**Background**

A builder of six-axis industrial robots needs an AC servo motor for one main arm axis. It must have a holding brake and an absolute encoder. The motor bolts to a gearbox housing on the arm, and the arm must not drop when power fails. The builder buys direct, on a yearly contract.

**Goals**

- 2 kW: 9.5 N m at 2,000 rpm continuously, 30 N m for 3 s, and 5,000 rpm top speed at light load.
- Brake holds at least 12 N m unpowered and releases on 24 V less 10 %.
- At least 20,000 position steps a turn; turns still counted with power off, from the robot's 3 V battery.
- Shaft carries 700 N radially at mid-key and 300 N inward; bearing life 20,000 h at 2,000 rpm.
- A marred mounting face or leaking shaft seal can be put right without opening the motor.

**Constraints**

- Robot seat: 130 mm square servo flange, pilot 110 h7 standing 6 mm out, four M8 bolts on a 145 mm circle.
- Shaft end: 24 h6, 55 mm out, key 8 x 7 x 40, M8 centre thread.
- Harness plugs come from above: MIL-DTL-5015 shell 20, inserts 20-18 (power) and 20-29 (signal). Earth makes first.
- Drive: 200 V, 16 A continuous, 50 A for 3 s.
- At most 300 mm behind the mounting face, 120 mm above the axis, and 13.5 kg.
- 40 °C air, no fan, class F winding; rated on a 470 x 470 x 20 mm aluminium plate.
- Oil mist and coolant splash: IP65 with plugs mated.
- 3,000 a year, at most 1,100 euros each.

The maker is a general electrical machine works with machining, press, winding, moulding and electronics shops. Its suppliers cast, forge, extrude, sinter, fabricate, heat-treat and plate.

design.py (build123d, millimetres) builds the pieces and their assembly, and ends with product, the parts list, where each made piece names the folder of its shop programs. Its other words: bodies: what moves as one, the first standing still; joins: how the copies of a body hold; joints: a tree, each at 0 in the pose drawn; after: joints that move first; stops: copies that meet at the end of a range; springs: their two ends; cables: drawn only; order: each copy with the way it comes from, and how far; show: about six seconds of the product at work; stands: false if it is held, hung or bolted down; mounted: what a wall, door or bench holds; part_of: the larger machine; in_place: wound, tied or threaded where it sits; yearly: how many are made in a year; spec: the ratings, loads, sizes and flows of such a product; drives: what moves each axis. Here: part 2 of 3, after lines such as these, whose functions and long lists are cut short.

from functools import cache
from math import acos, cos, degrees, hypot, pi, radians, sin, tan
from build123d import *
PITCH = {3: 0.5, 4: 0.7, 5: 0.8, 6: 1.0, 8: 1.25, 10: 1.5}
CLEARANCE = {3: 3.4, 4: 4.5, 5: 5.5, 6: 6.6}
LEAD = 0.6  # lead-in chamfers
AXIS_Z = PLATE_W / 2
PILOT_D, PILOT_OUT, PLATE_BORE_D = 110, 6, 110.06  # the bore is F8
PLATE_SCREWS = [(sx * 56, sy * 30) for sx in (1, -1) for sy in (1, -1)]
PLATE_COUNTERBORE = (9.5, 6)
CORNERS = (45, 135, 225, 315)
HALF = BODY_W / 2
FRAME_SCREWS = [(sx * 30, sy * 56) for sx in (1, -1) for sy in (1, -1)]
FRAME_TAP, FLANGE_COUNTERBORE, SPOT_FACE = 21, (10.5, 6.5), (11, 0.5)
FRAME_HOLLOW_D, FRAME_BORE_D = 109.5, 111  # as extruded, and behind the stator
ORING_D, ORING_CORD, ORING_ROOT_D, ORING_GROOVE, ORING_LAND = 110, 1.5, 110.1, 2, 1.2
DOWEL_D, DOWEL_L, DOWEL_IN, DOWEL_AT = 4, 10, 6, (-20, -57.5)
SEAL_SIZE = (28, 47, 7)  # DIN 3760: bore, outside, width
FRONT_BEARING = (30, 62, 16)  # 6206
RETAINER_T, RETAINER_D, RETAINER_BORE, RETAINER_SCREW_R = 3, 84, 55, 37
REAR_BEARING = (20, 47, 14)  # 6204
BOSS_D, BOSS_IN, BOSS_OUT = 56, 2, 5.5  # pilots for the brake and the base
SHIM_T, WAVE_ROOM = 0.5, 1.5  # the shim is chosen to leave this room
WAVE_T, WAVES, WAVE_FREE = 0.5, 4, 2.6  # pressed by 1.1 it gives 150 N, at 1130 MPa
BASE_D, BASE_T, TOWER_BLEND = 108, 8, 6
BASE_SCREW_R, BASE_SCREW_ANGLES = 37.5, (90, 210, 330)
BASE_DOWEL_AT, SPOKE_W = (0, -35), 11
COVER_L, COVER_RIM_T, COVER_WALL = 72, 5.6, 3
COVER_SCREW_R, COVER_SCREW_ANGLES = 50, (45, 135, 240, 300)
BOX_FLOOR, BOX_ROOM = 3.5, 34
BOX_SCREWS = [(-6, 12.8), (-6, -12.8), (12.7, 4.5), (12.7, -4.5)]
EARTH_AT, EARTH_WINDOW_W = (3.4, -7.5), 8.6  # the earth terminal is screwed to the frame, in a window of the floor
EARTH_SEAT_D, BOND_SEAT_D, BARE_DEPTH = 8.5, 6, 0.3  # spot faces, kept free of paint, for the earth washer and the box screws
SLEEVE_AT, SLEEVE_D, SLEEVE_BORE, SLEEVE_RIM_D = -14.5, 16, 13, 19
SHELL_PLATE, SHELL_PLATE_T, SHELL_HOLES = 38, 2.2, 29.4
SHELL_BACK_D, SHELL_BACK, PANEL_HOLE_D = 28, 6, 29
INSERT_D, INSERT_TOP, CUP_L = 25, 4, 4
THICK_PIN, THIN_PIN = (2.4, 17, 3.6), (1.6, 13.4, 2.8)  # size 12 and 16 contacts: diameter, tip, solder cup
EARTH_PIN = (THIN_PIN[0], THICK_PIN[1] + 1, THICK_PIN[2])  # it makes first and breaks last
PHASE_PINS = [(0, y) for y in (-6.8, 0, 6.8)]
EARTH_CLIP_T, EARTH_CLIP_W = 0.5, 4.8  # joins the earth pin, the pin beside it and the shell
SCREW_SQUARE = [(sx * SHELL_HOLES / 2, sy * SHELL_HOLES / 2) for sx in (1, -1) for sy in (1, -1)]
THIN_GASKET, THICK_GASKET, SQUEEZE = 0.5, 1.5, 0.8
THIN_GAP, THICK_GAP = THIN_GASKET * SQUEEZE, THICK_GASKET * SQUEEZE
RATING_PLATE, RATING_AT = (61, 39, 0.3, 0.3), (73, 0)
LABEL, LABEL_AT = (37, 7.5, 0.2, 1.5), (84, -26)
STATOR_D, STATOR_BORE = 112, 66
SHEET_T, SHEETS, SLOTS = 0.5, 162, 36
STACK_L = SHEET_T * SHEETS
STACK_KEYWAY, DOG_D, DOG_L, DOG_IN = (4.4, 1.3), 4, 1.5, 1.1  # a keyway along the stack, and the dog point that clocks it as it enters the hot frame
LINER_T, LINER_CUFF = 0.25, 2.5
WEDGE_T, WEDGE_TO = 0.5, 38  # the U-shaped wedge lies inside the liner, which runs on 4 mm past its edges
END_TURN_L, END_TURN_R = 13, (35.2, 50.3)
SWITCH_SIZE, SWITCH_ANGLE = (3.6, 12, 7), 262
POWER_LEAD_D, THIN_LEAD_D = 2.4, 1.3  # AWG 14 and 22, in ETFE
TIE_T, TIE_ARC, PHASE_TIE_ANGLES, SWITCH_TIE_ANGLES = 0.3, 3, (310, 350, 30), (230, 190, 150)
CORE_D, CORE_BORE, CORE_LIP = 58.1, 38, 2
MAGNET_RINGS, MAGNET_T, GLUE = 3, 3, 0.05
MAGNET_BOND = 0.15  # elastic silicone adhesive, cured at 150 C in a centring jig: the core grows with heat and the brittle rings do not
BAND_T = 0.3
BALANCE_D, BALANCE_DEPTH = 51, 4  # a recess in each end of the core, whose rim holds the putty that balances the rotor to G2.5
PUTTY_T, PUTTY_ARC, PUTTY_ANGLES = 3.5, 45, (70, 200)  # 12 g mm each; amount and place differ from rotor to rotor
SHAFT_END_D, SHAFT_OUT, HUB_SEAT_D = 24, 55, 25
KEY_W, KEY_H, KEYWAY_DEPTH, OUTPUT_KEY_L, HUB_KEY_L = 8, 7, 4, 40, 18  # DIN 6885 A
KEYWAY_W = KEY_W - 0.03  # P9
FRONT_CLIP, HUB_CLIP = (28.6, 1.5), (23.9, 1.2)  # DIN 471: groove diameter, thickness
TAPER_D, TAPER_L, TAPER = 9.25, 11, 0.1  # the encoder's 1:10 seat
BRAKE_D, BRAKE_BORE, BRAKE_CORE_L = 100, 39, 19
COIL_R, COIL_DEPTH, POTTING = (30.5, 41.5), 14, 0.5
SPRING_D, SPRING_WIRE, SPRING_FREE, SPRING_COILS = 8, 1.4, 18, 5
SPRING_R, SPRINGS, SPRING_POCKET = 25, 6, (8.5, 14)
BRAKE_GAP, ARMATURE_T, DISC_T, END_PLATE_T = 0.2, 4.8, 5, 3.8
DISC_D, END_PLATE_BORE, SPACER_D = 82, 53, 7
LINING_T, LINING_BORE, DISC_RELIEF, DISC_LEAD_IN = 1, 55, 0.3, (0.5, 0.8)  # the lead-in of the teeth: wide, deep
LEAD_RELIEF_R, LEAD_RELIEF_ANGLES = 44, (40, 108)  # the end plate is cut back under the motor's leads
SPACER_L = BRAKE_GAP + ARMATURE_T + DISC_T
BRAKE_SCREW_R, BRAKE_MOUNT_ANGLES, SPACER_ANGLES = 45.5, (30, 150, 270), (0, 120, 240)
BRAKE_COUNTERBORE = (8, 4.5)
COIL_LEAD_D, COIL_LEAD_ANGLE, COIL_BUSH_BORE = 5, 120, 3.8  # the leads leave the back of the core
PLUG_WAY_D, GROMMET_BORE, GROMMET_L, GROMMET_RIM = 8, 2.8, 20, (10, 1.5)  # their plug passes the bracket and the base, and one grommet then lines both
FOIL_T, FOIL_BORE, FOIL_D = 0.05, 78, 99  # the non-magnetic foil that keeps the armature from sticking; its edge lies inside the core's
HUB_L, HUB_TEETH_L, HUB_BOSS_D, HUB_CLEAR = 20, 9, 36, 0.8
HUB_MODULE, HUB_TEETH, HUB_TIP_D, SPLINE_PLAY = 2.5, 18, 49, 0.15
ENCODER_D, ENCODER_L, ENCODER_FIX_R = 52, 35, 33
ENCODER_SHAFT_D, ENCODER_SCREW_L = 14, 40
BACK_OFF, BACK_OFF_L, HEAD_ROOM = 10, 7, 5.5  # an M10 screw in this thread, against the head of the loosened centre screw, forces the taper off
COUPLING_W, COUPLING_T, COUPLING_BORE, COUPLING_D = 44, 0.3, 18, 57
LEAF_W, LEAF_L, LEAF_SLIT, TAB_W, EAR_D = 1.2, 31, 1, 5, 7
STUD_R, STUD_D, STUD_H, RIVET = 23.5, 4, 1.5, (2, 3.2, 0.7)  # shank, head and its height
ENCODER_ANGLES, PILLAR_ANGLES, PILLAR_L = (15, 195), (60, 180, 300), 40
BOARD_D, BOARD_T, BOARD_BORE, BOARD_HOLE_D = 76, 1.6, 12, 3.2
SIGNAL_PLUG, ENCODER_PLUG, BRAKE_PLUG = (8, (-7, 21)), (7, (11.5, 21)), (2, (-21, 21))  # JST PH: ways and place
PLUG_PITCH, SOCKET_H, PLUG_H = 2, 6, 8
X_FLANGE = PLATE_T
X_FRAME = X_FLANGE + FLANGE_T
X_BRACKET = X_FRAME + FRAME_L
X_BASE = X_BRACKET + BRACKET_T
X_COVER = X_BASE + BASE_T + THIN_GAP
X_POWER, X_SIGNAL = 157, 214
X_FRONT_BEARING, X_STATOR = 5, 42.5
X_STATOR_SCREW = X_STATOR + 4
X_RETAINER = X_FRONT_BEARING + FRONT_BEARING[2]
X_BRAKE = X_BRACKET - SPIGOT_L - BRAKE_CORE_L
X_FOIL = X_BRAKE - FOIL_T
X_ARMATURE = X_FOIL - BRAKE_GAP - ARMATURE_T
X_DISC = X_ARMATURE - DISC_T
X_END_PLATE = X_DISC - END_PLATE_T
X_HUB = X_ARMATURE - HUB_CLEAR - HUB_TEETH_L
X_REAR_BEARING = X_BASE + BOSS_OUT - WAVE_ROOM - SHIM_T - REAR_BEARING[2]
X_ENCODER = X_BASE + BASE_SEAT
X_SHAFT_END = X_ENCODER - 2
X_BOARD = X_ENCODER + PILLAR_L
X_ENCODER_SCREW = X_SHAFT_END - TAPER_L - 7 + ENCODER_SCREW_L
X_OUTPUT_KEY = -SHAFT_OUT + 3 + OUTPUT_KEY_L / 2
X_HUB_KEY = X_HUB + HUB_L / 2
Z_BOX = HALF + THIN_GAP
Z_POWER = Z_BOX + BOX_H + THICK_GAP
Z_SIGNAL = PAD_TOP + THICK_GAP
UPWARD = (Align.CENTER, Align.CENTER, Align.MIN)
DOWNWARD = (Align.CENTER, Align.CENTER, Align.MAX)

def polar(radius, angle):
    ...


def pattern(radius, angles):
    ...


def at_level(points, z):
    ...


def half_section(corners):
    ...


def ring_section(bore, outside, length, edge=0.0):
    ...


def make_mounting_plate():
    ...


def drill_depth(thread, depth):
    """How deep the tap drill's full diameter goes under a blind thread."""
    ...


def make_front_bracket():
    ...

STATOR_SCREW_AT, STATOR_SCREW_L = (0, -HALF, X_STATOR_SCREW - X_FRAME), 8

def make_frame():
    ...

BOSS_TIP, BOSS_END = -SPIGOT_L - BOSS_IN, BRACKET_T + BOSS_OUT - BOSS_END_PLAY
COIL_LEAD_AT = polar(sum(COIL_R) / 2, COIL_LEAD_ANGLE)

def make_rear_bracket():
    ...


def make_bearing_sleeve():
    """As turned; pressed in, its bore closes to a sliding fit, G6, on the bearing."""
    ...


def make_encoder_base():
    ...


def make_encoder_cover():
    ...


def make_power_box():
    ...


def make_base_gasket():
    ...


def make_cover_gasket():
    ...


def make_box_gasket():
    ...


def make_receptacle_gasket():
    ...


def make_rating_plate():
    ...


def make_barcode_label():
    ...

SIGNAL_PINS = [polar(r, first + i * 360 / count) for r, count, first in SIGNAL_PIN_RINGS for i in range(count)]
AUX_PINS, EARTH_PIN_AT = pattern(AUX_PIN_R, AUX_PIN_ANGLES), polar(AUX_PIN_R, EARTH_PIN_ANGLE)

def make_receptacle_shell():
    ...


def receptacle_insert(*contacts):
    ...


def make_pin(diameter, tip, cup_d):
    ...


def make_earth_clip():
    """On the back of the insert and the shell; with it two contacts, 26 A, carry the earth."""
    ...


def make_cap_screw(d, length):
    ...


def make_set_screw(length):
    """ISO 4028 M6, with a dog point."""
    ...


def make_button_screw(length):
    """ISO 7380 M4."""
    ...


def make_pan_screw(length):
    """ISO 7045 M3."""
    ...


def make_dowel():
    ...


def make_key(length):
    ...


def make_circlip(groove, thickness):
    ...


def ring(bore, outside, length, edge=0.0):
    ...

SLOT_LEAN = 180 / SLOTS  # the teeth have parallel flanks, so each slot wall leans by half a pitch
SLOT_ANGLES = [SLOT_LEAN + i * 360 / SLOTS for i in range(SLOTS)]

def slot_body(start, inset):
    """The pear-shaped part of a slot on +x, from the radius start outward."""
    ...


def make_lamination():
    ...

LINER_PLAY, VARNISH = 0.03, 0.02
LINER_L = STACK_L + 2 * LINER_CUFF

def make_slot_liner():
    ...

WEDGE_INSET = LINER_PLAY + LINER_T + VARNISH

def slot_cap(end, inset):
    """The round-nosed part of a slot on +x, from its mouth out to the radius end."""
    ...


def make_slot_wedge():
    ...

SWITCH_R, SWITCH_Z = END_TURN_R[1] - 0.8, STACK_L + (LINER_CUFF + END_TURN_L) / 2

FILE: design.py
def end_turn(near, far, corner, leads=0.0, grow=0.0):
    """The half section of an end turn, with room for leads on its outside, and grown all round."""
    inner, outer, way = END_TURN_R[0] - grow, END_TURN_R[1] + leads + grow, grow if far > near else -grow
    return half_section([(inner, near - way, grow), (outer, near - way, 0.5 + grow), (outer, far + way, corner + grow), (inner, far + way, 4 + grow)])


FRONT_END_TURN, REAR_END_TURN = (-LINER_CUFF, -END_TURN_L, 4), (STACK_L + LINER_CUFF, STACK_L + END_TURN_L, 2)


def make_winding():
    """The coil sides in their slots and the pressed and laced end turns."""
    with BuildPart() as winding:
        sides = slot_body(WEDGE_TO + VARNISH, WEDGE_INSET), slot_cap(WEDGE_TO + 1, WEDGE_INSET + WEDGE_T + VARNISH)
        with BuildSketch(Plane.XY.offset(-LINER_CUFF)):
            with PolarLocations(0, SLOTS, SLOT_LEAN):
                for side in sides:
                    add(side)
        extrude(amount=LINER_L)
        for end in (FRONT_END_TURN, REAR_END_TURN):
            revolve(end_turn(*end), Axis.Z)
        with Locations((0, 0, SWITCH_Z)), PolarLocations(SWITCH_R, 1, SWITCH_ANGLE):
            Box(SWITCH_SIZE[0], 2 * SWITCH_SIZE[1], SWITCH_SIZE[2], align=(Align.MIN, Align.CENTER, Align.CENTER), mode=Mode.SUBTRACT)
    return winding.part


def make_lead_tie(lead):
    """Tape round the rear end turn and the leads that lie on it; it passes between two slots."""
    with BuildPart() as tie:
        revolve(end_turn(*REAR_END_TURN, lead, TIE_T), Axis.Z, TIE_ARC)
        revolve(end_turn(*REAR_END_TURN, lead), Axis.Z, mode=Mode.SUBTRACT)
    return tie.part


def make_thermal_switch():
    with BuildPart() as switch:
        Box(*SWITCH_SIZE, align=(Align.MIN, Align.CENTER, Align.CENTER))
        fillet(switch.edges().filter_by(Axis.Y), 0.8)
    return switch.part


# ---------------------------------------------------------------- rotor

CORE_L = STACK_L + CORE_LIP
X_CORE_END = X_STATOR + CORE_L - BALANCE_DEPTH
X_SEAL_TRACK, X_FRONT_SEAT, X_HUB_END = -PILOT_OUT - 1.5, X_FRONT_BEARING - 3.7, X_HUB + HUB_L
# Ground seats: diameter, from, to. Shaft end h6, seal track h8, bearings k5, core press fit, hub g6
SHAFT_SEATS = [(SHAFT_END_D - 0.01, -SHAFT_OUT, X_SEAL_TRACK), (SEAL_SIZE[0] - 0.01, X_SEAL_TRACK, X_FRONT_SEAT), (FRONT_BEARING[0] + 0.005, X_FRONT_SEAT, X_RETAINER),
               (CORE_BORE + 0.05, X_STATOR - 2, X_CORE_END), (HUB_SEAT_D - 0.015, X_HUB, X_REAR_BEARING), (REAR_BEARING[0] + 0.005, X_REAR_BEARING, X_SHAFT_END)]
COLLAR_D, COLLAR_L = 42, 5
# Grooves: root diameter, from, to. Two take circlips, and two are reliefs at the bearings' shoulders
FRONT_GROOVES = [(FRONT_CLIP[0], X_FRONT_BEARING - FRONT_CLIP[1] - 0.1, X_FRONT_BEARING), (FRONT_BEARING[0] - 0.5, X_RETAINER - 1.5, X_RETAINER)]
REAR_GROOVES = [(HUB_CLIP[0], X_HUB_END, X_HUB_END + HUB_CLIP[1] + 0.1), (REAR_BEARING[0] - 0.5, X_REAR_BEARING, X_REAR_BEARING + 1.5)]
TAPER_SEAT = [(TAPER_D / 2 + 0.6, X_SHAFT_END), (TAPER_D / 2 - 0.05, X_SHAFT_END - 1), ((TAPER_D - TAPER * TAPER_L) / 2, X_SHAFT_END - TAPER_L)]
CENTRE_TAP, CENTRE_CONE_D, ENCODER_TAP = 19, 10, 8.5


def shaft_steps(stock=0.0):
    """The shaft's outside from each end up to the collar, with stock on the ground seats."""
    end, seal, bearing, core, hub, tail = [d / 2 + stock for d, _, _ in SHAFT_SEATS]
    front = [(end - 1, -SHAFT_OUT), (end, 1 - SHAFT_OUT), (end, X_SEAL_TRACK), (seal - 0.9, X_SEAL_TRACK), (seal, X_SEAL_TRACK + 2), (seal, X_FRONT_SEAT),
             (bearing - 0.4, X_FRONT_SEAT), (bearing, X_FRONT_SEAT + 0.7), (bearing, X_RETAINER), (17.7, X_RETAINER), (18, X_RETAINER + 0.3), (18, X_STATOR - 2),
             (core - 0.5, X_STATOR - 2), (core, X_STATOR), (core, X_CORE_END), (COLLAR_D / 2 - 0.5, X_CORE_END), (COLLAR_D / 2, X_CORE_END + 0.5)]
    rear = [(tail - LEAD, X_SHAFT_END), (tail, X_SHAFT_END - 1), (tail, X_REAR_BEARING), (hub - 0.3, X_REAR_BEARING), (hub, X_REAR_BEARING - LEAD), (hub, X_HUB),
            (15.5, X_HUB), (16, X_HUB - 0.5), (16, X_CORE_END + COLLAR_L), (COLLAR_D / 2 - 0.5, X_CORE_END + COLLAR_L), (COLLAR_D / 2, X_CORE_END + COLLAR_L - 0.5)]
    return front, rear


KEYWAYS = [(X_OUTPUT_KEY, OUTPUT_KEY_L, SHAFT_END_D / 2 - KEYWAY_DEPTH), (X_HUB_KEY, HUB_KEY_L, HUB_SEAT_D / 2 - KEYWAY_DEPTH)]  # middle, length, floor


def make_shaft():
    front, rear = shaft_steps()
    with BuildPart() as shaft:
        revolve(half_section([(0, -SHAFT_OUT), *front, *rear[::-1], *TAPER_SEAT, (0, TAPER_SEAT[-1][1])]), Axis.Z)
        for root, start, end in FRONT_GROOVES + REAR_GROOVES:
            revolve(half_section([(root / 2, start), (root / 2 + 2, start), (root / 2 + 2, end), (root / 2, end)]), Axis.Z, mode=Mode.SUBTRACT)
        for middle, length, floor in KEYWAYS:
            with BuildSketch(Plane.ZX.offset(floor)):
                with Locations((middle, 0)):
                    SlotOverall(length, KEYWAY_W)
            extrude(amount=KEY_H, mode=Mode.SUBTRACT)
        # DIN 332-D centre hole, M8
        with Locations(Plane((0, 0, -SHAFT_OUT), z_dir=(0, 0, -1))):
            CounterSinkHole(8 / 2, CENTRE_CONE_D / 2, CENTRE_TAP, 60)
            Hole(6.8 / 2, drill_depth(8, CENTRE_TAP))
        with Locations((0, 0, X_SHAFT_END - TAPER_L)):
            Hole(4 / 2, ENCODER_TAP)
            Hole((4 - PITCH[4]) / 2, drill_depth(4, ENCODER_TAP))
    return shaft.part


CORE_OUTSIDE = [(CORE_D / 2 - 0.4, 0), (CORE_D / 2, 0.4), (CORE_D / 2, STACK_L), (CORE_D / 2 + 1.5, STACK_L), (CORE_D / 2 + 1.5, CORE_L)]
BALANCE_RECESS = [(BALANCE_D / 2, 0), (BALANCE_D / 2, BALANCE_DEPTH), (CORE_BORE / 2 + LEAD, BALANCE_DEPTH), (CORE_BORE / 2, BALANCE_DEPTH + LEAD)]
CORE_INSIDE = [*BALANCE_RECESS, *[(r, CORE_L - z) for r, z in BALANCE_RECESS[::-1]]]
MAGNET_R = CORE_D / 2 + MAGNET_BOND
MAGNET_PITCH = STACK_L / MAGNET_RINGS


def make_rotor_core():
    with BuildPart() as core:
        revolve(half_section([*CORE_OUTSIDE, *CORE_INSIDE[::-1]]), Axis.Z)
    return core.part


def make_magnet():
    return ring(2 * MAGNET_R, 2 * (MAGNET_R + MAGNET_T), MAGNET_PITCH - GLUE, 0.3)


def make_balance_putty():
    with BuildPart() as putty:
        revolve(half_section(ring_section(BALANCE_D - 2 * PUTTY_T, BALANCE_D, BALANCE_DEPTH, 0.5)), Axis.Z, PUTTY_ARC)
    return putty.part


def make_magnet_band():
    return ring(2 * (MAGNET_R + MAGNET_T) + GLUE, 2 * (MAGNET_R + MAGNET_T + BAND_T), STACK_L)


# ---------------------------------------------------------------- bearings and seals

FRONT_RACE_D, REAR_RACE_D = 40.3, 28.6  # outside of the inner rings


def make_inner_ring(size, race):
    return ring(size[0], race, size[2], 0.3)


def make_outer_ring(size, race):
    """The outer ring with the balls and seals."""
    r0, r1, width = race / 2 + 0.3, size[1] / 2, size[2]
    lip = r1 - 0.25 * (r1 - size[0] / 2)
    with BuildPart() as outer:
        revolve(half_section([(r0, 0.4), (lip, 0.4), (lip, 0), (r1 - 0.3, 0), (r1, 0.3), (r1, width - 0.3), (r1 - 0.3, width), (lip, width), (lip, width - 0.4), (r0, width - 0.4)]), Axis.Z)
    return outer.part


def make_bearing_retainer():
    with BuildPart() as retainer:
        with BuildSketch():
            Circle(RETAINER_D / 2)
            Circle(RETAINER_BORE / 2, mode=Mode.SUBTRACT)
            with Locations(*pattern(RETAINER_SCREW_R, CORNERS)):
                Circle(CLEARANCE[4] / 2, mode=Mode.SUBTRACT)
        extrude(amount=RETAINER_T)
    return retainer.part


WAVE_SIZE = (39.5, 46.4)


def make_shim():
    return ring(*WAVE_SIZE, SHIM_T)


def make_wave_washer():
    """Drawn 0.1 into each seat."""
    rise, angles = (WAVE_ROOM + 0.2 - WAVE_T) / 2, [i * 45 / WAVES for i in range(8 * WAVES)]
    rims = [Edge.make_spline([(*polar(d / 2, a), rise * (1 - cos(radians(WAVES * a))) - 0.1) for a in angles], periodic=True, parameters=list(range(len(angles) + 1))) for d in WAVE_SIZE]
    with BuildPart() as washer:
        add(Solid.extrude(Face.make_surface_from_curves(*rims), (0, 0, WAVE_T)))
    return washer.part


def make_lip_seal():
    """The lip points to the gearbox and is drawn as it presses on the shaft."""
    r0, r1, width = SEAL_SIZE[0] / 2, SEAL_SIZE[1] / 2 + 0.1, SEAL_SIZE[2]
    with BuildPart() as seal:
        revolve(half_section([(r1 - 1.8, 0), (r1, 0), (r1, width - 0.8), (r1 - 0.5, width), (r0 + 0.6, width), (r0 + 0.9, 4.5), (r0 - 0.25, 3), (r0 + 1, 1.2),
                              (r0 + 3, 1.2), (r0 + 2.4, width - 1.8), (r1 - 1.8, width - 1.8)]), Axis.Z)
    return seal.part


def make_o_ring():
    with BuildPart() as o_ring:
        Torus((ORING_D + ORING_CORD) / 2, ORING_CORD / 2)
    return o_ring.part


# ---------------------------------------------------------------- brake

BRAKE_OUTSIDE = [(BRAKE_D / 2 - 0.5, 0), (BRAKE_D / 2, 0.5), (BRAKE_D / 2, BRAKE_CORE_L - 0.5), (BRAKE_D / 2 - 0.5, BRAKE_CORE_L)]
BRAKE_INSIDE = [(BOSS_D / 2 + 0.4, BRAKE_CORE_L), (BOSS_D / 2, BRAKE_CORE_L - 0.4), (BOSS_D / 2, BRAKE_CORE_L - BOSS_IN - 0.2), (BRAKE_BORE / 2, BRAKE_CORE_L - BOSS_IN - 0.2), (BRAKE_BORE / 2, 0)]
SPRING_PLACES = pattern(SPRING_R, range(0, 360, 360 // SPRINGS))
SPRING_L = SPRING_POCKET[1] + FOIL_T + BRAKE_GAP
BRAKE_TAP = 7.5


def make_brake_core():
    with BuildPart() as core:
        revolve(half_section([*BRAKE_OUTSIDE, *BRAKE_INSIDE]), Axis.Z)
        revolve(half_section(ring_section(2 * COIL_R[0], 2 * COIL_R[1], COIL_DEPTH)), Axis.Z, mode=Mode.SUBTRACT)
        with Locations(*SPRING_PLACES):
            Hole(SPRING_POCKET[0] / 2, SPRING_POCKET[1])
        with Locations(*pattern(BRAKE_SCREW_R, SPACER_ANGLES), *at_level(pattern(BRAKE_SCREW_R, BRAKE_MOUNT_ANGLES), BRAKE_CORE_L)):
            Hole(4 / 2, BRAKE_TAP)
            Hole((4 - PITCH[4]) / 2, drill_depth(4, BRAKE_TAP))
        with Locations(COIL_LEAD_AT):
            Hole(COIL_LEAD_D / 2)
    return core.part


COIL_SECTION = [(COIL_R[0] + POTTING, COIL_DEPTH), (COIL_R[0] + POTTING, 2 * POTTING), (COIL_R[1] - POTTING, 2 * POTTING), (COIL_R[1] - POTTING, COIL_DEPTH)]


def make_brake_coil():
    with BuildPart() as coil:
        revolve(half_section(COIL_SECTION), Axis.Z)
    return coil.part


def make_coil_potting():
    with BuildPart() as potting:
        revolve(half_section([*COIL_SECTION, (COIL_R[1], COIL_DEPTH), (COIL_R[1], POTTING), (COIL_R[0], POTTING), (COIL_R[0], COIL_DEPTH)]), Axis.Z)
    return potting.part


def make_coil_bush():
    return ring(COIL_BUSH_BORE, COIL_LEAD_D + 0.2, BRAKE_CORE_L - COIL_DEPTH + 1, 0.2)


def make_brake_spring():
    return ring(SPRING_D - 2 * SPRING_WIRE, SPRING_D, SPRING_L)


def make_armature():
    with BuildPart() as armature:
        with BuildSketch():
            Circle(BRAKE_D / 2)
            Circle(BRAKE_BORE / 2, mode=Mode.SUBTRACT)
            with PolarLocations(BRAKE_SCREW_R + 5, len(SPACER_ANGLES)):
                SlotCenterToCenter(10, SPACER_D + 0.5, mode=Mode.SUBTRACT)
        extrude(amount=ARMATURE_T)
    return armature.part


def brake_ring(bore, outside, thickness):
    """A flat ring that the three screws through the spacers hold."""
    with BuildPart() as plate:
        with BuildSketch():
            Circle(outside / 2)
            Circle(bore / 2, mode=Mode.SUBTRACT)
            with Locations(*pattern(BRAKE_SCREW_R, SPACER_ANGLES)):
                Circle(CLEARANCE[4] / 2, mode=Mode.SUBTRACT)
        extrude(amount=thickness)
    return plate.part


def make_end_plate():
    with BuildPart() as plate:
        add(brake_ring(END_PLATE_BORE, BRAKE_D + 2, END_PLATE_T))
        with BuildSketch():
            Polygon((0, 0), *pattern(BRAKE_D, LEAD_RELIEF_ANGLES), align=None)
            Circle(LEAD_RELIEF_R, mode=Mode.SUBTRACT)
        extrude(amount=END_PLATE_T, mode=Mode.SUBTRACT)
        fillet(plate.edges(Select.LAST).filter_by(Axis.Z).filter_by(lambda e: (e @ 0).Y > 1), 2.5)
    return plate.part


def make_brake_foil():
    return brake_ring(FOIL_BORE, FOIL_D, FOIL_T)


SPACER_BORE = 4.3


def make_brake_spacer():
    return ring(SPACER_BORE, SPACER_D, SPACER_L)


def spline_outline(root, tip, play):
    """Involute teeth at 20 degrees, thicker by play on each flank."""
    pitch = HUB_MODULE * HUB_TEETH / 2
    base = pitch * cos(radians(20))

    def half_angle(r):
        pressure = acos(base / max(r, base))
        return degrees(pi / 2 / HUB_TEETH + play / pitch + tan(radians(20)) - radians(20) - tan(pressure) + pressure)

    radii = [max(root, base) + (tip - max(root, base)) * t for t in (0, 0.4, 1)]
    foot = half_angle(base) + (1.5 if root < base else 0)
    with BuildSketch() as sketch:
        with BuildLine():
            for middle in range(0, 360, 360 // HUB_TEETH):
                for side in (1, -1):
                    ThreePointArc(*[polar(r, middle + side * half_angle(r)) for r in radii])
                    if root < base:
                        Polyline(polar(base, middle + side * half_angle(base)), polar(root + 0.5, middle + side * half_angle(base)), polar(root, middle + side * foot))
                ThreePointArc(*[polar(tip, middle + side * half_angle(tip)) for side in (-1, 0, 1)])
                start = foot if root < base else half_angle(root)
                ThreePointArc(*[polar(root, middle + angle) for angle in (start, 180 / HUB_TEETH, 360 / HUB_TEETH - start)])
        make_face()
    return sketch.sketch


HUB_OUTSIDE = [(HUB_BOSS_D / 2 - 0.5, HUB_L), (HUB_BOSS_D / 2, HUB_L - 0.5), (HUB_BOSS_D / 2, HUB_TEETH_L), (HUB_TIP_D / 2 - LEAD, HUB_TEETH_L), (HUB_TIP_D / 2, HUB_TEETH_L - LEAD), (HUB_TIP_D / 2, 0)]
HUB_INSIDE = [(HUB_SEAT_D / 2 + LEAD, 0), (HUB_SEAT_D / 2, LEAD), (HUB_SEAT_D / 2, HUB_L)]
HUB_KEYWAY = HUB_SEAT_D / 2 + 3.3


def make_brake_hub():
    with BuildPart() as hub:
        extrude(spline_outline(HUB_MODULE * (HUB_TEETH / 2 - 1.25), HUB_TIP_D / 2 + 0.1, 0), HUB_L, dir=(0, 0, 1))
        revolve(half_section([*HUB_OUTSIDE, *HUB_INSIDE]), Axis.Z, mode=Mode.INTERSECT)
        Box(HUB_KEYWAY, KEY_W + 0.02, HUB_L, align=(Align.MIN, Align.CENTER, Align.MIN), mode=Mode.SUBTRACT)
    return hub.part


DISC_BOSS_D = LINING_BORE - 0.8


def friction_disc_moulding(stock):
    root, tip, (wide, deep) = HUB_MODULE * (HUB_TEETH / 2 - 0.5), HUB_TIP_D / 2 + 0.4, DISC_LEAD_IN
    with BuildPart() as disc:
        with Locations((0, 0, DISC_T / 2)):
            Cylinder(DISC_D / 2, DISC_T - 2 * LINING_T + 2 * stock)
            Cylinder(DISC_BOSS_D / 2, DISC_T - 2 * DISC_RELIEF)
        teeth = spline_outline(root, tip, SPLINE_PLAY)
        extrude(teeth, DISC_T, dir=(0, 0, 1), mode=Mode.SUBTRACT)
        for z, section in ((DISC_RELIEF, spline_outline(root + wide, tip + wide, SPLINE_PLAY + wide)), (DISC_RELIEF + deep, teeth)):
            with BuildSketch(Plane.XY.offset(z)):
                add(section)
        loft(ruled=True, mode=Mode.SUBTRACT)
    return disc.part


def make_friction_disc():
    """The carrier of the linings, faced on both sides so that they run parallel."""
    return friction_disc_moulding(0)


def make_brake_lining():
    return ring(LINING_BORE, DISC_D, LINING_T)


# ---------------------------------------------------------------- encoder, board and wiring


STUDS = [(0, STUD_R), (0, -STUD_R)]


def make_encoder_coupling():
    """A stiff middle between four leaves: two carry the ears on the base, and the two across them the case."""
    with BuildPart() as coupling:
        with BuildSketch():
            Rectangle(COUPLING_W, COUPLING_W)
            Circle(COUPLING_D / 2, mode=Mode.INTERSECT)
            Rectangle(2 * ENCODER_FIX_R, TAB_W)
            SlotCenterToCenter(2 * STUD_R, TAB_W, rotation=90)
            with PolarLocations(ENCODER_FIX_R, len(ENCODER_ANGLES)):
                Circle(EAR_D / 2)
                Circle(CLEARANCE[3] / 2, mode=Mode.SUBTRACT)
            with PolarLocations(COUPLING_W / 2 - LEAF_W - LEAF_SLIT / 2, 4):
                SlotOverall(LEAF_L, LEAF_SLIT, rotation=90, mode=Mode.SUBTRACT)
            with Locations(*STUDS):
                Circle(RIVET[0] / 2, mode=Mode.SUBTRACT)
            Circle(COUPLING_BORE / 2, mode=Mode.SUBTRACT)
        extrude(amount=COUPLING_T)
    return coupling.part


def make_encoder_case():
    """It stands clear of the base, on two studs that are riveted to the coupling."""
    r, bore, foot = ENCODER_D / 2, ENCODER_SHAFT_D / 2 + 0.2, COUPLING_T + STUD_H
    with BuildPart() as case:
        revolve(half_section([(bore, foot), (r, foot), (r, foot + ENCODER_L, 1.5), (bore + 5, foot + ENCODER_L), (bore, foot + ENCODER_L - 3)]), Axis.Z)
        with Locations(*at_level(STUDS, COUPLING_T)):
            Cylinder(STUD_D / 2, STUD_H, align=UPWARD)
        with Locations(*STUDS):
            Cylinder(RIVET[0] / 2, COUPLING_T, align=UPWARD)
            Cylinder(RIVET[1] / 2, RIVET[2], align=DOWNWARD)
    return case.part


ENCODER_NOSE, CENTRE_SEAT = 0.7 - TAPER_L, X_ENCODER_SCREW - X_SHAFT_END
ENCODER_TAIL = CENTRE_SEAT + HEAD_ROOM + BACK_OFF_L


def make_encoder_shaft():
    r, nose = ENCODER_SHAFT_D / 2, ENCODER_NOSE
    with BuildPart() as shaft:
        revolve(half_section([(0, nose), ((TAPER_D + TAPER * nose) / 2, nose), ((TAPER_D + TAPER) / 2, 1), (r, 1), (r, ENCODER_TAIL), (0, ENCODER_TAIL)]), Axis.Z)
        with Locations((0, 0, ENCODER_TAIL)):
            CounterBoreHole(CLEARANCE[4] / 2, (BACK_OFF - PITCH[BACK_OFF]) / 2, HEAD_ROOM + BACK_OFF_L)
            Hole(BACK_OFF / 2, BACK_OFF_L)
    return shaft.part


PILLAR_STUD, PILLAR_TAP = 6, 8


def make_pillar():
    with BuildPart() as pillar:
        with BuildSketch():
            RegularPolygon(5.5 / 2, 6, major_radius=False)
        extrude(amount=PILLAR_L)
        Cylinder(3 / 2, PILLAR_STUD, align=DOWNWARD)
        with Locations((0, 0, PILLAR_L)):
            Hole(3 / 2, PILLAR_TAP)
    return pillar.part


def make_encoder_board():
    with BuildPart() as board:
        with BuildSketch():
            Circle(BOARD_D / 2)
            Circle(BOARD_BORE / 2, mode=Mode.SUBTRACT)
            with Locations(*pattern(ENCODER_FIX_R, PILLAR_ANGLES)):
                Circle(BOARD_HOLE_D / 2, mode=Mode.SUBTRACT)
        extrude(amount=BOARD_T)
    return board.part


def plug_body(ways, start):
    with BuildPart() as plug:
        with Locations((0, 0, start)):
            Box(PLUG_PITCH * ways + 0.6, 3.3, PLUG_H - start, align=UPWARD)
            with Locations((0, 1.9, 0)):
                Box(PLUG_PITCH, 0.8, PLUG_H - start, align=UPWARD)  # polarising rib
    return plug.part


def make_plug(ways):
    return plug_body(ways, 1.5)


def make_socket(ways):
    with BuildPart() as socket:
        Box(PLUG_PITCH * ways + 1.9, 4.5, SOCKET_H, align=UPWARD)
        add(make_plug(ways), mode=Mode.SUBTRACT)
    return socket.part


def make_lead_sleeve():
    r0, r1, wall = SLEEVE_BORE / 2, SLEEVE_D / 2 + 0.15, HALF - FRAME_BORE_D / 2
    with BuildPart() as sleeve:
        revolve(half_section([(r0, -wall, 0.6), (r1 - 0.4, -wall), (r1, 0.8 - wall), (r1, 0), (SLEEVE_RIM_D / 2, 0), (SLEEVE_RIM_D / 2, 1.5, 0.7), (r0, 1.5, 1)]), Axis.Z)
    return sleeve.part


def make_brake_grommet():
    r0, r1, (rim, high) = GROMMET_BORE / 2, PLUG_WAY_D / 2 + 0.15, GROMMET_RIM
    with BuildPart() as grommet:
        revolve(half_section([(r0, -GROMMET_L, 0.4), (r1 - 0.5, -GROMMET_L), (r1, 1 - GROMMET_L), (r1, 0), (rim / 2, 0), (rim / 2, high, 0.7), (r0, high, 0.4)]), Axis.Z)
    return grommet.part


LUG_T, LUG_L, LUG_BARREL, LOCK_WASHER = 0.8, 10, 1.8, (4.3, 8, 0.5)


def make_earth_terminal():
    with BuildPart() as lug:
        with BuildSketch():
            Circle(3.8)
            Rectangle(2.8, LUG_L - 3, align=(Align.CENTER, Align.MIN))
            Circle(4.3 / 2, mode=Mode.SUBTRACT)
        extrude(amount=LUG_T)
        with Locations(Plane((0, LUG_L, LUG_BARREL), z_dir=(0, -1, 0))):
            Cylinder(LUG_BARREL - 0.05, 4.5, align=UPWARD)
            Cylinder(POWER_LEAD_D / 2 - 0.1, 4.5, align=UPWARD, mode=Mode.SUBTRACT)
    return lug.part


def make_lock_washer():
    return ring(*LOCK_WASHER)


# ---------------------------------------------------------------- assembly


def on_axis(x, angle=0, place=(0, 0)):
    return Location(Plane((x, 0, AXIS_Z), x_dir=(0, 1, 0), z_dir=(1, 0, 0))) * Rot(0, 0, angle) * Pos(*place)


def on_top(x, height, place=(0, 0)):
    return Location((x + place[0], place[1], AXIS_Z + height))


def gasket_seat(face, thickness):
    """A gasket is drawn at its free thickness, midway in its gap."""
    return face - thickness * (1 - SQUEEZE) / 2


RECEPTACLES = [(X_POWER, Z_POWER), (X_SIGNAL, Z_SIGNAL)]
X_PLUGS = X_BOARD + BOARD_T
Z_FLOOR = Z_BOX + BOX_FLOOR
Z_LUG = HALF - BARE_DEPTH + LOCK_WASHER[2]

if __name__ == "__main__":
    lamination, liner, wedge, magnet = make_lamination(), make_slot_liner(), make_slot_wedge(), make_magnet()
    spring, spacer, pillar, dowel, o_ring = make_brake_spring(), make_brake_spacer(), make_pillar(), make_dowel(), make_o_ring()
    shell, shell_gasket, thick_pin, thin_pin = make_receptacle_shell(), make_receptacle_gasket(), make_pin(*THICK_PIN), make_pin(*THIN_PIN)
    m3x8, m3x10, m4x12, m4x20 = make_cap_screw(3, 8), make_cap_screw(3, 10), make_cap_screw(4, 12), make_cap_screw(4, 20)
    button_m4x12, button_m4x20 = make_button_screw(12), make_button_screw(20)
    m5x14, m6x25, pan_m3x8 = make_cap_screw(5, 14), make_cap_screw(6, 25), make_pan_screw(8)
    phase_tie, switch_tie, putty, lining = make_lead_tie(POWER_LEAD_D), make_lead_tie(THIN_LEAD_D), make_balance_putty(), make_brake_lining()
    assembly = Compound(children=[
        on_axis(X_FRAME) * make_frame(),  # Frame-1
        on_axis(0) * make_mounting_plate(),  # Mounting plate-1
        on_axis(X_FLANGE) * make_front_bracket(),  # Front bracket-1
        on_axis(X_BRACKET) * make_rear_bracket(),  # Rear bracket-1
        on_axis(X_BASE) * make_encoder_base(),  # Encoder base-1
        on_axis(X_COVER) * make_encoder_cover(),  # Encoder cover-1
        on_top(X_POWER, Z_BOX) * make_power_box(),  # Power box-1
        on_top(RATING_AT[0], HALF, (0, RATING_AT[1])) * make_rating_plate(),  # Rating plate-1
        on_top(LABEL_AT[0], HALF, (0, LABEL_AT[1])) * make_barcode_label(),  # Barcode label-1
        *[on_axis(X_STATOR + i * SHEET_T) * lamination for i in range(SHEETS)],  # Lamination

        *[on_axis(X_STATOR - LINER_CUFF, angle) * liner for angle in SLOT_ANGLES],  # Slot liner
        *[on_axis(X_STATOR - LINER_CUFF, angle) * wedge for angle in SLOT_ANGLES],  # Slot wedge
        on_axis(X_STATOR) * make_winding(),  # Stator winding-1
        on_axis(X_STATOR + SWITCH_Z, SWITCH_ANGLE, (SWITCH_R, 0)) * make_thermal_switch(),  # Thermal switch-1
        *[on_axis(X_STATOR, angle - TIE_ARC / 2) * phase_tie for angle in PHASE_TIE_ANGLES],  # Phase lead tie
        *[on_axis(X_STATOR, angle - TIE_ARC / 2) * switch_tie for angle in SWITCH_TIE_ANGLES],  # Switch lead tie
        on_axis(0) * make_shaft(),  # Shaft-1
        on_axis(X_STATOR) * make_rotor_core(),  # Rotor core-1
        *[on_axis(X_STATOR + i * MAGNET_PITCH + GLUE / 2) * magnet for i in range(MAGNET_RINGS)],  # Rotor magnet
        on_axis(X_STATOR) * make_magnet_band(),  # Magnet band-1
        *[on_axis(x, angle) * putty for x, angle in zip((X_STATOR, X_CORE_END), PUTTY_ANGLES)],  # Balance putty
        on_top(KEYWAYS[0][0], KEYWAYS[0][2]) * make_key(OUTPUT_KEY_L),  # Output key-1
        on_top(KEYWAYS[1][0], KEYWAYS[1][2]) * make_key(HUB_KEY_L),  # Hub key-1
        on_axis(X_FRONT_BEARING) * make_inner_ring(FRONT_BEARING, FRONT_RACE_D),  # Front bearing inner ring-1
        on_axis(X_FRONT_BEARING) * make_outer_ring(FRONT_BEARING, FRONT_RACE_D),  # Front bearing outer ring-1
        on_axis(X_FRONT_BEARING - FRONT_CLIP[1]) * make_circlip(*FRONT_CLIP),  # Bearing circlip-1
        on_axis(X_RETAINER) * make_bearing_retainer(),  # Bearing retainer-1
        on_axis(X_BRACKET + BOSS_TIP) * make_bearing_sleeve(),  # Bearing sleeve-1
        on_axis(X_REAR_BEARING) * make_inner_ring(REAR_BEARING, REAR_RACE_D),  # Rear bearing inner ring-1
        on_axis(X_REAR_BEARING) * make_outer_ring(REAR_BEARING, REAR_RACE_D),  # Rear bearing outer ring-1
        on_axis(X_REAR_BEARING + REAR_BEARING[2]) * make_shim(),  # Shim-1
        on_axis(X_BASE + BOSS_OUT - WAVE_ROOM) * make_wave_washer(),  # Wave washer-1
        on_axis(-PILOT_OUT) * make_lip_seal(),  # Lip seal-1
        *[on_axis(x + way * (ORING_LAND + ORING_GROOVE / 2)) * o_ring for x, way in ((X_FRAME, 1), (X_BRACKET, -1))],  # O-ring
        on_axis(X_BRAKE) * make_brake_core(),  # Brake core-1
        on_axis(X_BRAKE) * make_brake_coil(),  # Brake coil-1
        on_axis(X_BRAKE) * make_coil_potting(),  # Coil potting-1
        *[on_axis(X_FOIL - BRAKE_GAP, 0, place) * spring for place in SPRING_PLACES],  # Brake spring
        on_axis(X_BRAKE + COIL_DEPTH, 0, COIL_LEAD_AT) * make_coil_bush(),  # Coil bush-1
        on_axis(X_ENCODER, 0, COIL_LEAD_AT) * make_brake_grommet(),  # Brake grommet-1
        on_axis(X_FOIL) * make_brake_foil(),  # Brake foil-1
        on_axis(X_ARMATURE) * make_armature(),  # Armature-1
        on_axis(X_DISC, 90) * make_friction_disc(),  # Friction disc-1
        *[on_axis(x) * lining for x in (X_DISC, X_ARMATURE - LINING_T)],  # Brake lining
        on_axis(X_END_PLATE) * make_end_plate(),  # End plate-1
        *[on_axis(X_DISC, angle, (BRAKE_SCREW_R, 0)) * spacer for angle in SPACER_ANGLES],  # Brake spacer
        on_axis(X_HUB, 90) * make_brake_hub(),  # Brake hub-1
        on_axis(X_HUB_END, 180) * make_circlip(*HUB_CLIP),  # Hub circlip-1
        on_axis(X_ENCODER, ENCODER_ANGLES[0]) * make_encoder_case(),  # Encoder case-1
        on_axis(X_ENCODER, ENCODER_ANGLES[0]) * make_encoder_coupling(),  # Encoder coupling-1
        on_axis(X_SHAFT_END) * make_encoder_shaft(),  # Encoder shaft-1
        *[on_axis(X_ENCODER, angle, (ENCODER_FIX_R, 0)) * pillar for angle in PILLAR_ANGLES],  # Board pillar
        on_axis(X_BOARD) * make_encoder_board(),  # Encoder board-1
        on_axis(X_PLUGS, 0, SIGNAL_PLUG[1]) * make_socket(SIGNAL_PLUG[0]),  # Signal socket-1
        on_axis(X_PLUGS, 0, SIGNAL_PLUG[1]) * make_plug(SIGNAL_PLUG[0]),  # Signal plug-1
        on_axis(X_PLUGS, 0, ENCODER_PLUG[1]) * make_socket(ENCODER_PLUG[0]),  # Encoder socket-1
        on_axis(X_PLUGS, 0, ENCODER_PLUG[1]) * make_plug(ENCODER_PLUG[0]),  # Encoder plug-1
        on_axis(X_PLUGS, 0, BRAKE_PLUG[1]) * make_socket(BRAKE_PLUG[0]),  # Brake socket-1
        on_axis(X_PLUGS, 0, BRAKE_PLUG[1]) * make_plug(BRAKE_PLUG[0]),  # Brake plug-1
        on_top(X_POWER, Z_POWER) * shell,  # Power receptacle-1
        on_top(X_POWER, Z_POWER) * receptacle_insert((THICK_PIN, PHASE_PINS), (THIN_PIN, AUX_PINS), (EARTH_PIN, [EARTH_PIN_AT])),  # Power insert-1
        *[on_top(X_POWER, Z_POWER, place) * thick_pin for place in PHASE_PINS],  # Phase pin
        *[on_top(X_POWER, Z_POWER, place) * thin_pin for place in AUX_PINS],  # Auxiliary pin
        on_top(X_POWER, Z_POWER, EARTH_PIN_AT) * make_pin(*EARTH_PIN),  # Earth pin-1
        on_top(X_POWER, Z_POWER - SHELL_BACK - EARTH_CLIP_T) * make_earth_clip(),  # Earth clip-1
        on_top(X_SIGNAL, Z_SIGNAL) * shell,  # Signal receptacle-1
        on_top(X_SIGNAL, Z_SIGNAL) * receptacle_insert((THIN_PIN, SIGNAL_PINS)),  # Signal insert-1
        *[on_top(X_SIGNAL, Z_SIGNAL, place) * thin_pin for place in SIGNAL_PINS],  # Signal pin
        on_top(X_POWER, HALF, (SLEEVE_AT, 0)) * make_lead_sleeve(),  # Lead sleeve-1
        on_top(X_POWER, Z_LUG, EARTH_AT) * make_earth_terminal(),  # Earth terminal-1
        on_top(X_POWER, HALF - BARE_DEPTH, EARTH_AT) * make_lock_washer(),  # Earth washer-1
        on_axis(gasket_seat(X_BASE, THIN_GASKET)) * make_base_gasket(),  # Base gasket-1
        on_axis(gasket_seat(X_BASE + BASE_T, THIN_GASKET)) * make_cover_gasket(),  # Cover gasket-1
        on_top(X_POWER, gasket_seat(HALF, THIN_GASKET)) * make_box_gasket(),  # Box gasket-1
        *[on_top(x, gasket_seat(z - THICK_GAP, THICK_GASKET)) * shell_gasket for x, z in RECEPTACLES],  # Receptacle gasket
        *[on_axis(x, 0, place) * dowel for x, place in ((X_FRAME - DOWEL_IN, DOWEL_AT), (X_BASE - DOWEL_L, DOWEL_AT), (X_BRACKET, BASE_DOWEL_AT))],  # Dowel
        *[on_axis(X_BASE - SPOT_FACE[1], 0, place) * m6x25 for place in FRAME_SCREWS],  # Bracket screw
        *[on_axis(X_FLANGE + FLANGE_COUNTERBORE[1], 0, place) * Rot(180, 0, 0) * m6x25 for place in FRAME_SCREWS],  # Flange screw
        on_top(X_STATOR_SCREW, DOG_IN - STATOR_D / 2 - STATOR_SCREW_L) * Rot(180, 0, 0) * make_set_screw(STATOR_SCREW_L),  # Stator screw-1
        *[on_axis(PLATE_COUNTERBORE[1], 0, place) * Rot(180, 0, 0) * m5x14 for place in PLATE_SCREWS],  # Plate screw
        *[on_axis(X_RETAINER + RETAINER_T, angle, (RETAINER_SCREW_R, 0)) * button_m4x12 for angle in CORNERS],  # Retainer screw
        *[on_axis(X_END_PLATE, angle, (BRAKE_SCREW_R, 0)) * Rot(180, 0, 0) * button_m4x20 for angle in SPACER_ANGLES],  # End plate screw
        *[on_axis(X_BASE - BRAKE_COUNTERBORE[1], angle, (BRAKE_SCREW_R, 0)) * m4x12 for angle in BRAKE_MOUNT_ANGLES],  # Brake screw
        *[on_axis(X_ENCODER, angle, (BASE_SCREW_R, 0)) * m4x20 for angle in BASE_SCREW_ANGLES],  # Base screw
        on_axis(X_ENCODER_SCREW) * make_cap_screw(4, ENCODER_SCREW_L),  # Centre screw-1
        *[on_axis(X_ENCODER + COUPLING_T, angle, (ENCODER_FIX_R, 0)) * m3x8 for angle in ENCODER_ANGLES],  # Encoder screw
        *[on_axis(X_PLUGS, angle, (ENCODER_FIX_R, 0)) * pan_m3x8 for angle in PILLAR_ANGLES],  # Board screw
        *[on_axis(X_COVER + COVER_RIM_T, angle, (COVER_SCREW_R, 0)) * m4x12 for angle in COVER_SCREW_ANGLES],  # Cover screw
        *[on_top(X_POWER, Z_FLOOR - BARE_DEPTH, place) * m3x10 for place in BOX_SCREWS],  # Box screw
        on_top(X_POWER, Z_LUG + LUG_T, EARTH_AT) * make_cap_screw(4, 8),  # Earth screw-1
        *[on_top(x, z + SHELL_PLATE_T, place) * pan_m3x8 for x, z in RECEPTACLES for place in SCREW_SQUARE],  # Receptacle screw
    ])


# ---------------------------------------------------------------- wiring

UP, DOWN, FORWARD, BACK = [0, 0, 1], [0, 0, -1], [-1, 0, 0], [1, 0, 0]
X_SLEEVE, X_LEADS = X_POWER + SLEEVE_AT, X_STATOR + SWITCH_Z
CUP = -SHELL_BACK - CUP_L
# The earth lead's way round the box: place from the receptacle's axis, height over the frame, direction
EARTH_LOOP = [(2, 10.5, 8, (-3, 3, 11)), (-5.5, 10.5, 15, (-8, -3, 2)), (-12.5, -6, 15.5, (1, -8, -2)), (1.5, -12.5, 10, (8, 6, 0))]


def cable(d, colour, *points):
    """A lead through points (x, y, height above the axis, direction)."""
    return {"d": d, "finish": f"{colour} plastic", "through": [["stator", [x, y, AXIS_Z + z], list(way)] for x, y, z, way in points]}


def power_cup(pin, way=UP):
    return X_POWER + pin[0], pin[1], Z_POWER + CUP, way


def rise_to_cup(x, y, z, pin):
    """An S bend from a point where the lead stands upright to a solder cup."""
    start, end = Vector(x, y, z), Vector(power_cup(pin)[:3])
    chord = (end - start).normalized()
    return (x, y, z, UP), (*((start + end) / 2), 2 * chord.Z * chord - Vector(UP)), power_cup(pin)


def round_axis(x, radius, angle, way, along=0.0, rise=0.0):
    """A point round the axis, heading the way that the angle grows (1) or falls (-1), and also along the axis and outward."""
    (y, z), (across, up) = polar(1, angle), polar(way, angle + 90)
    return x, radius * y, radius * z, (along, across + rise * y, up + rise * z)


# The stator's leads leave the winding at the bottom. Until they are tied round the end turn they run straight across the empty bore,
# which lets the power receptacle be lifted by 35 mm for soldering. Tied, the phases end 4 mm short of the armature and pass 6 mm over the end plate.
def phase_lead(colour, row):
    """Rows -1, 0 and 1 lie side by side, from the stack outward."""
    x, radius, bend = X_LEADS - 0.6 + row * 2.5, END_TURN_R[1] + POWER_LEAD_D / 2, 3 * POWER_LEAD_D + 0.3
    top, y, root = X_SLEEVE + 0.8 + row * 2.6, row * 1.8 - 0.3, 281 - row * 6
    return cable(POWER_LEAD_D, colour, round_axis(x, END_TURN_R[1], root, 1, rise=0.25), *[round_axis(x, radius, angle, 1) for angle in (root + 12, *PHASE_TIE_ANGLES)],
                 (top, y + bend, radius, (0, -1, 0)), *rise_to_cup(top, y, radius + bend, PHASE_PINS[row + 1]))


def switch_lead(row, pin):
    x, radius, bend = X_LEADS + row * 0.7, END_TURN_R[1] + THIN_LEAD_D / 2, 3.5 * THIN_LEAD_D
    top, y, root = X_SLEEVE - 4.3 + row * 0.7, -2 - row, SWITCH_ANGLE - degrees(SWITCH_SIZE[1] / 2 / SWITCH_R)
    return cable(THIN_LEAD_D, "blue", *[round_axis(x, radius, angle, -1) for angle in (root, *SWITCH_TIE_ANGLES, 125)],
                 (top, y - bend, radius, (0, 1, 0)), (top, y, radius + bend, UP), *rise_to_cup(top, y, HALF + 2, pin))


def earth_lead():
    """It goes once round the box, and so is the last lead to come taut when the receptacle is lifted."""
    return cable(POWER_LEAD_D, "green", (X_POWER + EARTH_AT[0], EARTH_AT[1] + LUG_L, Z_LUG + LUG_BARREL, (0, 1, 0)),
                 *[(X_POWER + x, y, HALF + z, way) for x, y, z, way in EARTH_LOOP], power_cup(EARTH_PIN_AT, (1, 6, 9)))


def brake_lead(side):
    """From the back of the coil through the bracket and the base, and over the edge of the board to its plug."""
    (y, z), (across, height), x, over = COIL_LEAD_AT, BRAKE_PLUG[1], X_PLUGS + PLUG_H, BOARD_D / 2 - 1
    y, across = y + side * 0.7, across + side * PLUG_PITCH / 2
    return cable(THIN_LEAD_D, "yellow", (X_BRAKE + COIL_DEPTH, y, z, BACK), (X_ENCODER + 5, y, z, BACK), (X_BOARD - 3, y, over, BACK), (x, y, over, BACK),
                 (x + (over - height) / 2, (y + across) / 2, (over + height) / 2, (0, -0.2, -1)), (x, across, height, FORWARD))


def signal_lead(colour, pin, way):
    (ways, (across, height)), x = SIGNAL_PLUG, X_PLUGS + PLUG_H
    y, over = across + PLUG_PITCH * (way - (ways - 1) / 2), BOARD_D / 2 + 4
    return cable(1.2, colour, (X_SIGNAL + pin[0], pin[1], Z_SIGNAL + CUP, DOWN), (X_BOARD, y, over + 2, (1, 0, -0.3)), (x + 1, y, over, BACK),
                 (x + 1 + (over - height) / 2, y, (over + height) / 2, DOWN), (x, y, height, FORWARD))


def encoder_lead():
    (across, height), x, over = ENCODER_PLUG[1], X_PLUGS + PLUG_H, BOARD_D / 2 + 4
    return cable(3, "grey", (X_BOARD - 18, *polar(ENCODER_D / 2, 70), UP), (X_BOARD - 2, across, over, BACK), (x, across, over, BACK),
                 (x + (over - height) / 2, across, (over + height) / 2, DOWN), (x, across, height, FORWARD))


# Supplies, all from the robot's controller, which has their fuses and the drive's current limit:
#   phases    servo drive, 200 V, 14 A rated and 44 A for 3 s: power receptacle, size 12 pins (23 A for good; the peak warms them by 6 K), AWG 14 leads to the winding
#   earth     power receptacle, leading pin with its clip to a second pin and the shell, AWG 14 lead to the ring terminal on the frame's bare seat;
#             the serrated box screws bond the box
#   overheat  controller input, 24 V 10 mA: power receptacle, blue leads to the thermal switch
#   brake     brake relay, 24 V 1 A: signal receptacle, yellow leads to the board and its surge absorber, brake plug, yellow leads to the coil
#   encoder   5 V 0.2 A and battery 3 V: signal receptacle, six leads to the board (5 V, 0 V, data pair, battery, reset), grey cable on to the encoder
# The stop button is in the controller. It cuts the phases and the brake supply, and the springs clamp the shaft.
CABLES = [
    *[phase_lead(colour, row) for row, colour in enumerate(("red", "white", "black"), -1)],
    switch_lead(-1, AUX_PINS[3]),
    switch_lead(1, AUX_PINS[4]),
    earth_lead(),
    brake_lead(-1),
    brake_lead(1),
    *[signal_lead(colour, SIGNAL_PINS[(8 + way) % 12], way) for way, colour in enumerate(("yellow", "yellow", "red", "black", "blue", "purple", "brown", "white"))],
    encoder_lead(),
]


# ---------------------------------------------------------------- product


def copies(name, count, first=1):
    return [f"{name}-{i}" for i in range(first, first + count)]


def made(folder, material, finish, **more):
    return {"folder": folder, "material": material, "finish": finish, **more}


def bought(name, material, finish, grams, **more):
    return {"bought": name, "material": material, "finish": finish, "grams": grams, **more}


def put(names, way=BACK, travel=40):
    return {"put": [names] if isinstance(names, str) else names, "from": way, "travel": travel}


def thread(male, d, start, end):
    return {"male": male, "d": d, "pitch": PITCH[d], "from": [0, 0, start], "to": [0, 0, end]}


PAINT, OLIVE = "#4a4736 paint", "#66623f paint"
POWER_UNIT, SIGNAL_UNIT = "receptacle MS3102A20-18P, 23 A 500 V, with a leading earth contact bonded to the shell", "receptacle MS3102A20-29P, 17 pins"
ENCODER_UNIT = "absolute optical encoder 5 V, 100 C, 15 bits a turn, with turn sensor, stator coupling, 1:10 taper and M10 back-off thread"
FRONT_UNIT, LACING = "ball bearing 6206-2RS 30 x 62 x 16", "glass lacing tape 2.5 x 0.3, class F, tied in place"
SHEET_COPIES, MAGNET_COPIES = copies("Lamination", SHEETS), copies("Rotor magnet", MAGNET_RINGS)
LINER_COPIES, WEDGE_COPIES = copies("Slot liner", SLOTS), copies("Slot wedge", SLOTS)
TIE_COPIES = copies("Phase lead tie", len(PHASE_TIE_ANGLES)) + copies("Switch lead tie", len(SWITCH_TIE_ANGLES))
PUTTY_COPIES, LINING_COPIES = copies("Balance putty", 2), copies("Brake lining", 2)
PLUGS = ("Signal", "Encoder", "Brake")

product = {
    "name": "AC servo motor for a robot axis, 2 kW, with brake and absolute encoder",
    "yearly": 3000,
    "pieces": {
        "Frame": made("frame", "aluminium 6063-T6", PAINT),
        "Mounting plate": made("mounting_plate", "aluminium A356", "#96462f paint"),
        "Front bracket": made("front_bracket", "aluminium A356", PAINT),
        "Rear bracket": made("rear_bracket", "aluminium A356", PAINT),
        "Encoder base": made("encoder_base", "aluminium A356", PAINT),
        "Encoder cover": made("encoder_cover", "aluminium A380", PAINT),
        "Power box": made("power_box", "aluminium A380", PAINT),
        "Rating plate": made("rating_plate", "aluminium 1050-H14", "#b9b08e paint"),
        "Barcode label": made("barcode_label", "PET", "white plastic"),
        "Lamination": made("lamination", "electrical steel M400-50A", "steel"),
        "Slot liner": made("slot_liner", "PET", "#ece6d0 plastic"),  # class F polyester film with fleece on both sides
        "Slot wedge": made("slot_wedge", "PET", "#d9b98a plastic"),
        "Stator winding": bought("three-phase stator winding 200 V 14 A, enamelled copper wire class F, wound in place", "copper", "copper", 1050),
        "Thermal switch": bought("thermal switch 140 C, normally closed, 24 V", "PBT-GF30", "white plastic", 2),
        "Phase lead tie": bought(LACING, "glass fibre", "white plastic", 0.07),
        "Switch lead tie": bought(LACING, "glass fibre", "white plastic", 0.07),
        "Shaft": made("shaft", "steel C45", "steel"),
        "Rotor core": made("rotor_core", "steel C45", "steel"),
        "Rotor magnet": bought("sintered NdFeB ring magnet N38SH, radially oriented, 58.4 x 64.4 x 27", "neodymium iron boron", "nickel", 116),
        "Magnet band": bought("glass tape 0.1 in epoxy, three layers, wound in place", "glass fibre", "#c9c28a plastic", 8),
        "Balance putty": bought("epoxy balancing putty", "epoxy", "#3a6ea5 plastic", 0.5),
        "Output key": bought("parallel key DIN 6885 A 8 x 7 x 40", "steel C45", "steel", 17),
        "Hub key": bought("parallel key DIN 6885 A 8 x 7 x 18", "steel C45", "steel", 7),
        "Front bearing inner ring": bought(FRONT_UNIT, "bearing steel 100Cr6", "steel", 60),
        "Front bearing outer ring": bought(FRONT_UNIT, "bearing steel 100Cr6", "steel", 140),
        "Bearing circlip": bought("circlip DIN 471 30 x 1.5", "spring steel", "blackened steel", 3.3, flexible=True),
        "Bearing retainer": made("bearing_retainer", "mild steel S235", "zinc steel"),
        "Bearing sleeve": made("bearing_sleeve", "steel C45", "steel"),
        "Rear bearing inner ring": {"bought": "BEARING 6204"},
        "Rear bearing outer ring": {"bought": "BEARING 6204"},
        "Shim": bought("bearing shim ring 39.5 x 46.4 x 0.5", "spring steel", "steel", 1.8),
        "Wave washer": bought(f"wave spring washer 39.5 x 46.4 x {WAVE_T}, {WAVES} waves, free height {WAVE_FREE}, 150 N at {WAVE_ROOM}", "spring steel", "blackened steel", 1.8, flexible=True),
        "Lip seal": bought("radial shaft seal DIN 3760 A 28 x 47 x 7", "rubber FKM", "brown rubber", 14),
        "O-ring": {"bought": "ORING 110x1.5", "material": "rubber NBR"},
        "Brake core": made("brake_core", "mild steel S235", "zinc steel"),
        "Brake coil": bought("brake coil 24 V 24 W, enamelled copper wire class F, taped", "copper", "copper", 160),
        "Coil potting": bought("epoxy potting resin", "epoxy", "black plastic", 8),
        "Coil bush": bought("sleeve grommet 5 x 3.8", "silicone", "black rubber", 0.1),
        "Brake grommet": bought("slit sleeve grommet 8 x 2.8 x 20", "silicone", "black rubber", 1.2),
        "Brake spring": made("brake_spring", "spring steel", "steel"),
        "Brake foil": made("brake_foil", "stainless steel 304", "stainless steel"),
        "Armature": made("armature", "mild steel S235", "steel"),
        "Friction disc": made("friction_disc", "bakelite", "black plastic"),  # glass-filled phenolic
        "Brake lining": bought("brake friction lining ring 82 x 55 x 1, resin-bonded, friction value 0.4 dry and 0.35 at least", "friction lining", "#5a4632 plastic", 5.5),
        "End plate": made("end_plate", "mild steel S235", "steel"),
        "Brake spacer": made("brake_spacer", "free-cutting steel 11SMnPb30", "steel"),
        "Brake hub": made("brake_hub", "steel C45", "steel"),
        "Hub circlip": bought("circlip DIN 471 25 x 1.2", "spring steel", "blackened steel", 1.9, flexible=True),
        "Encoder case": bought(ENCODER_UNIT, "aluminium 6061-T6", "aluminium", 170),
        "Encoder coupling": bought(ENCODER_UNIT, "stainless spring steel 301", "stainless steel", 4, flexible=True),
        "Encoder shaft": bought(ENCODER_UNIT, "stainless steel 303", "steel", 40, threads=[thread(False, BACK_OFF, ENCODER_TAIL, ENCODER_TAIL - BACK_OFF_L)]),
        "Board pillar": bought("hexagon pillar M3 x 40, male and female", "brass C360", "brass", 8.5, threads=[thread(True, 3, 0, -PILLAR_STUD), thread(False, 3, PILLAR_L, PILLAR_L - PILLAR_TAP)]),
        "Encoder board": made("encoder_board", "FR4", "green plastic"),
        "Signal socket": bought("header JST B8B-PH-K", "PA6", "white plastic", 0.5),
        "Signal plug": bought("plug JST PHR-8 with crimped contacts", "PA6", "white plastic", 0.5),
        "Encoder socket": bought("header JST B7B-PH-K", "PA6", "white plastic", 0.5),
        "Encoder plug": bought("plug JST PHR-7 with crimped contacts", "PA6", "white plastic", 0.5),
        "Brake socket": bought("header JST B2B-PH-K, 2 A", "PA6", "white plastic", 0.2),
        "Brake plug": bought("plug JST PHR-2 with crimped contacts, 2 A", "PA6", "white plastic", 0.2),
        "Power receptacle": bought(POWER_UNIT, "aluminium 6061-T6", OLIVE, 16),
        "Power insert": bought(POWER_UNIT, "bakelite", "black plastic", 7),
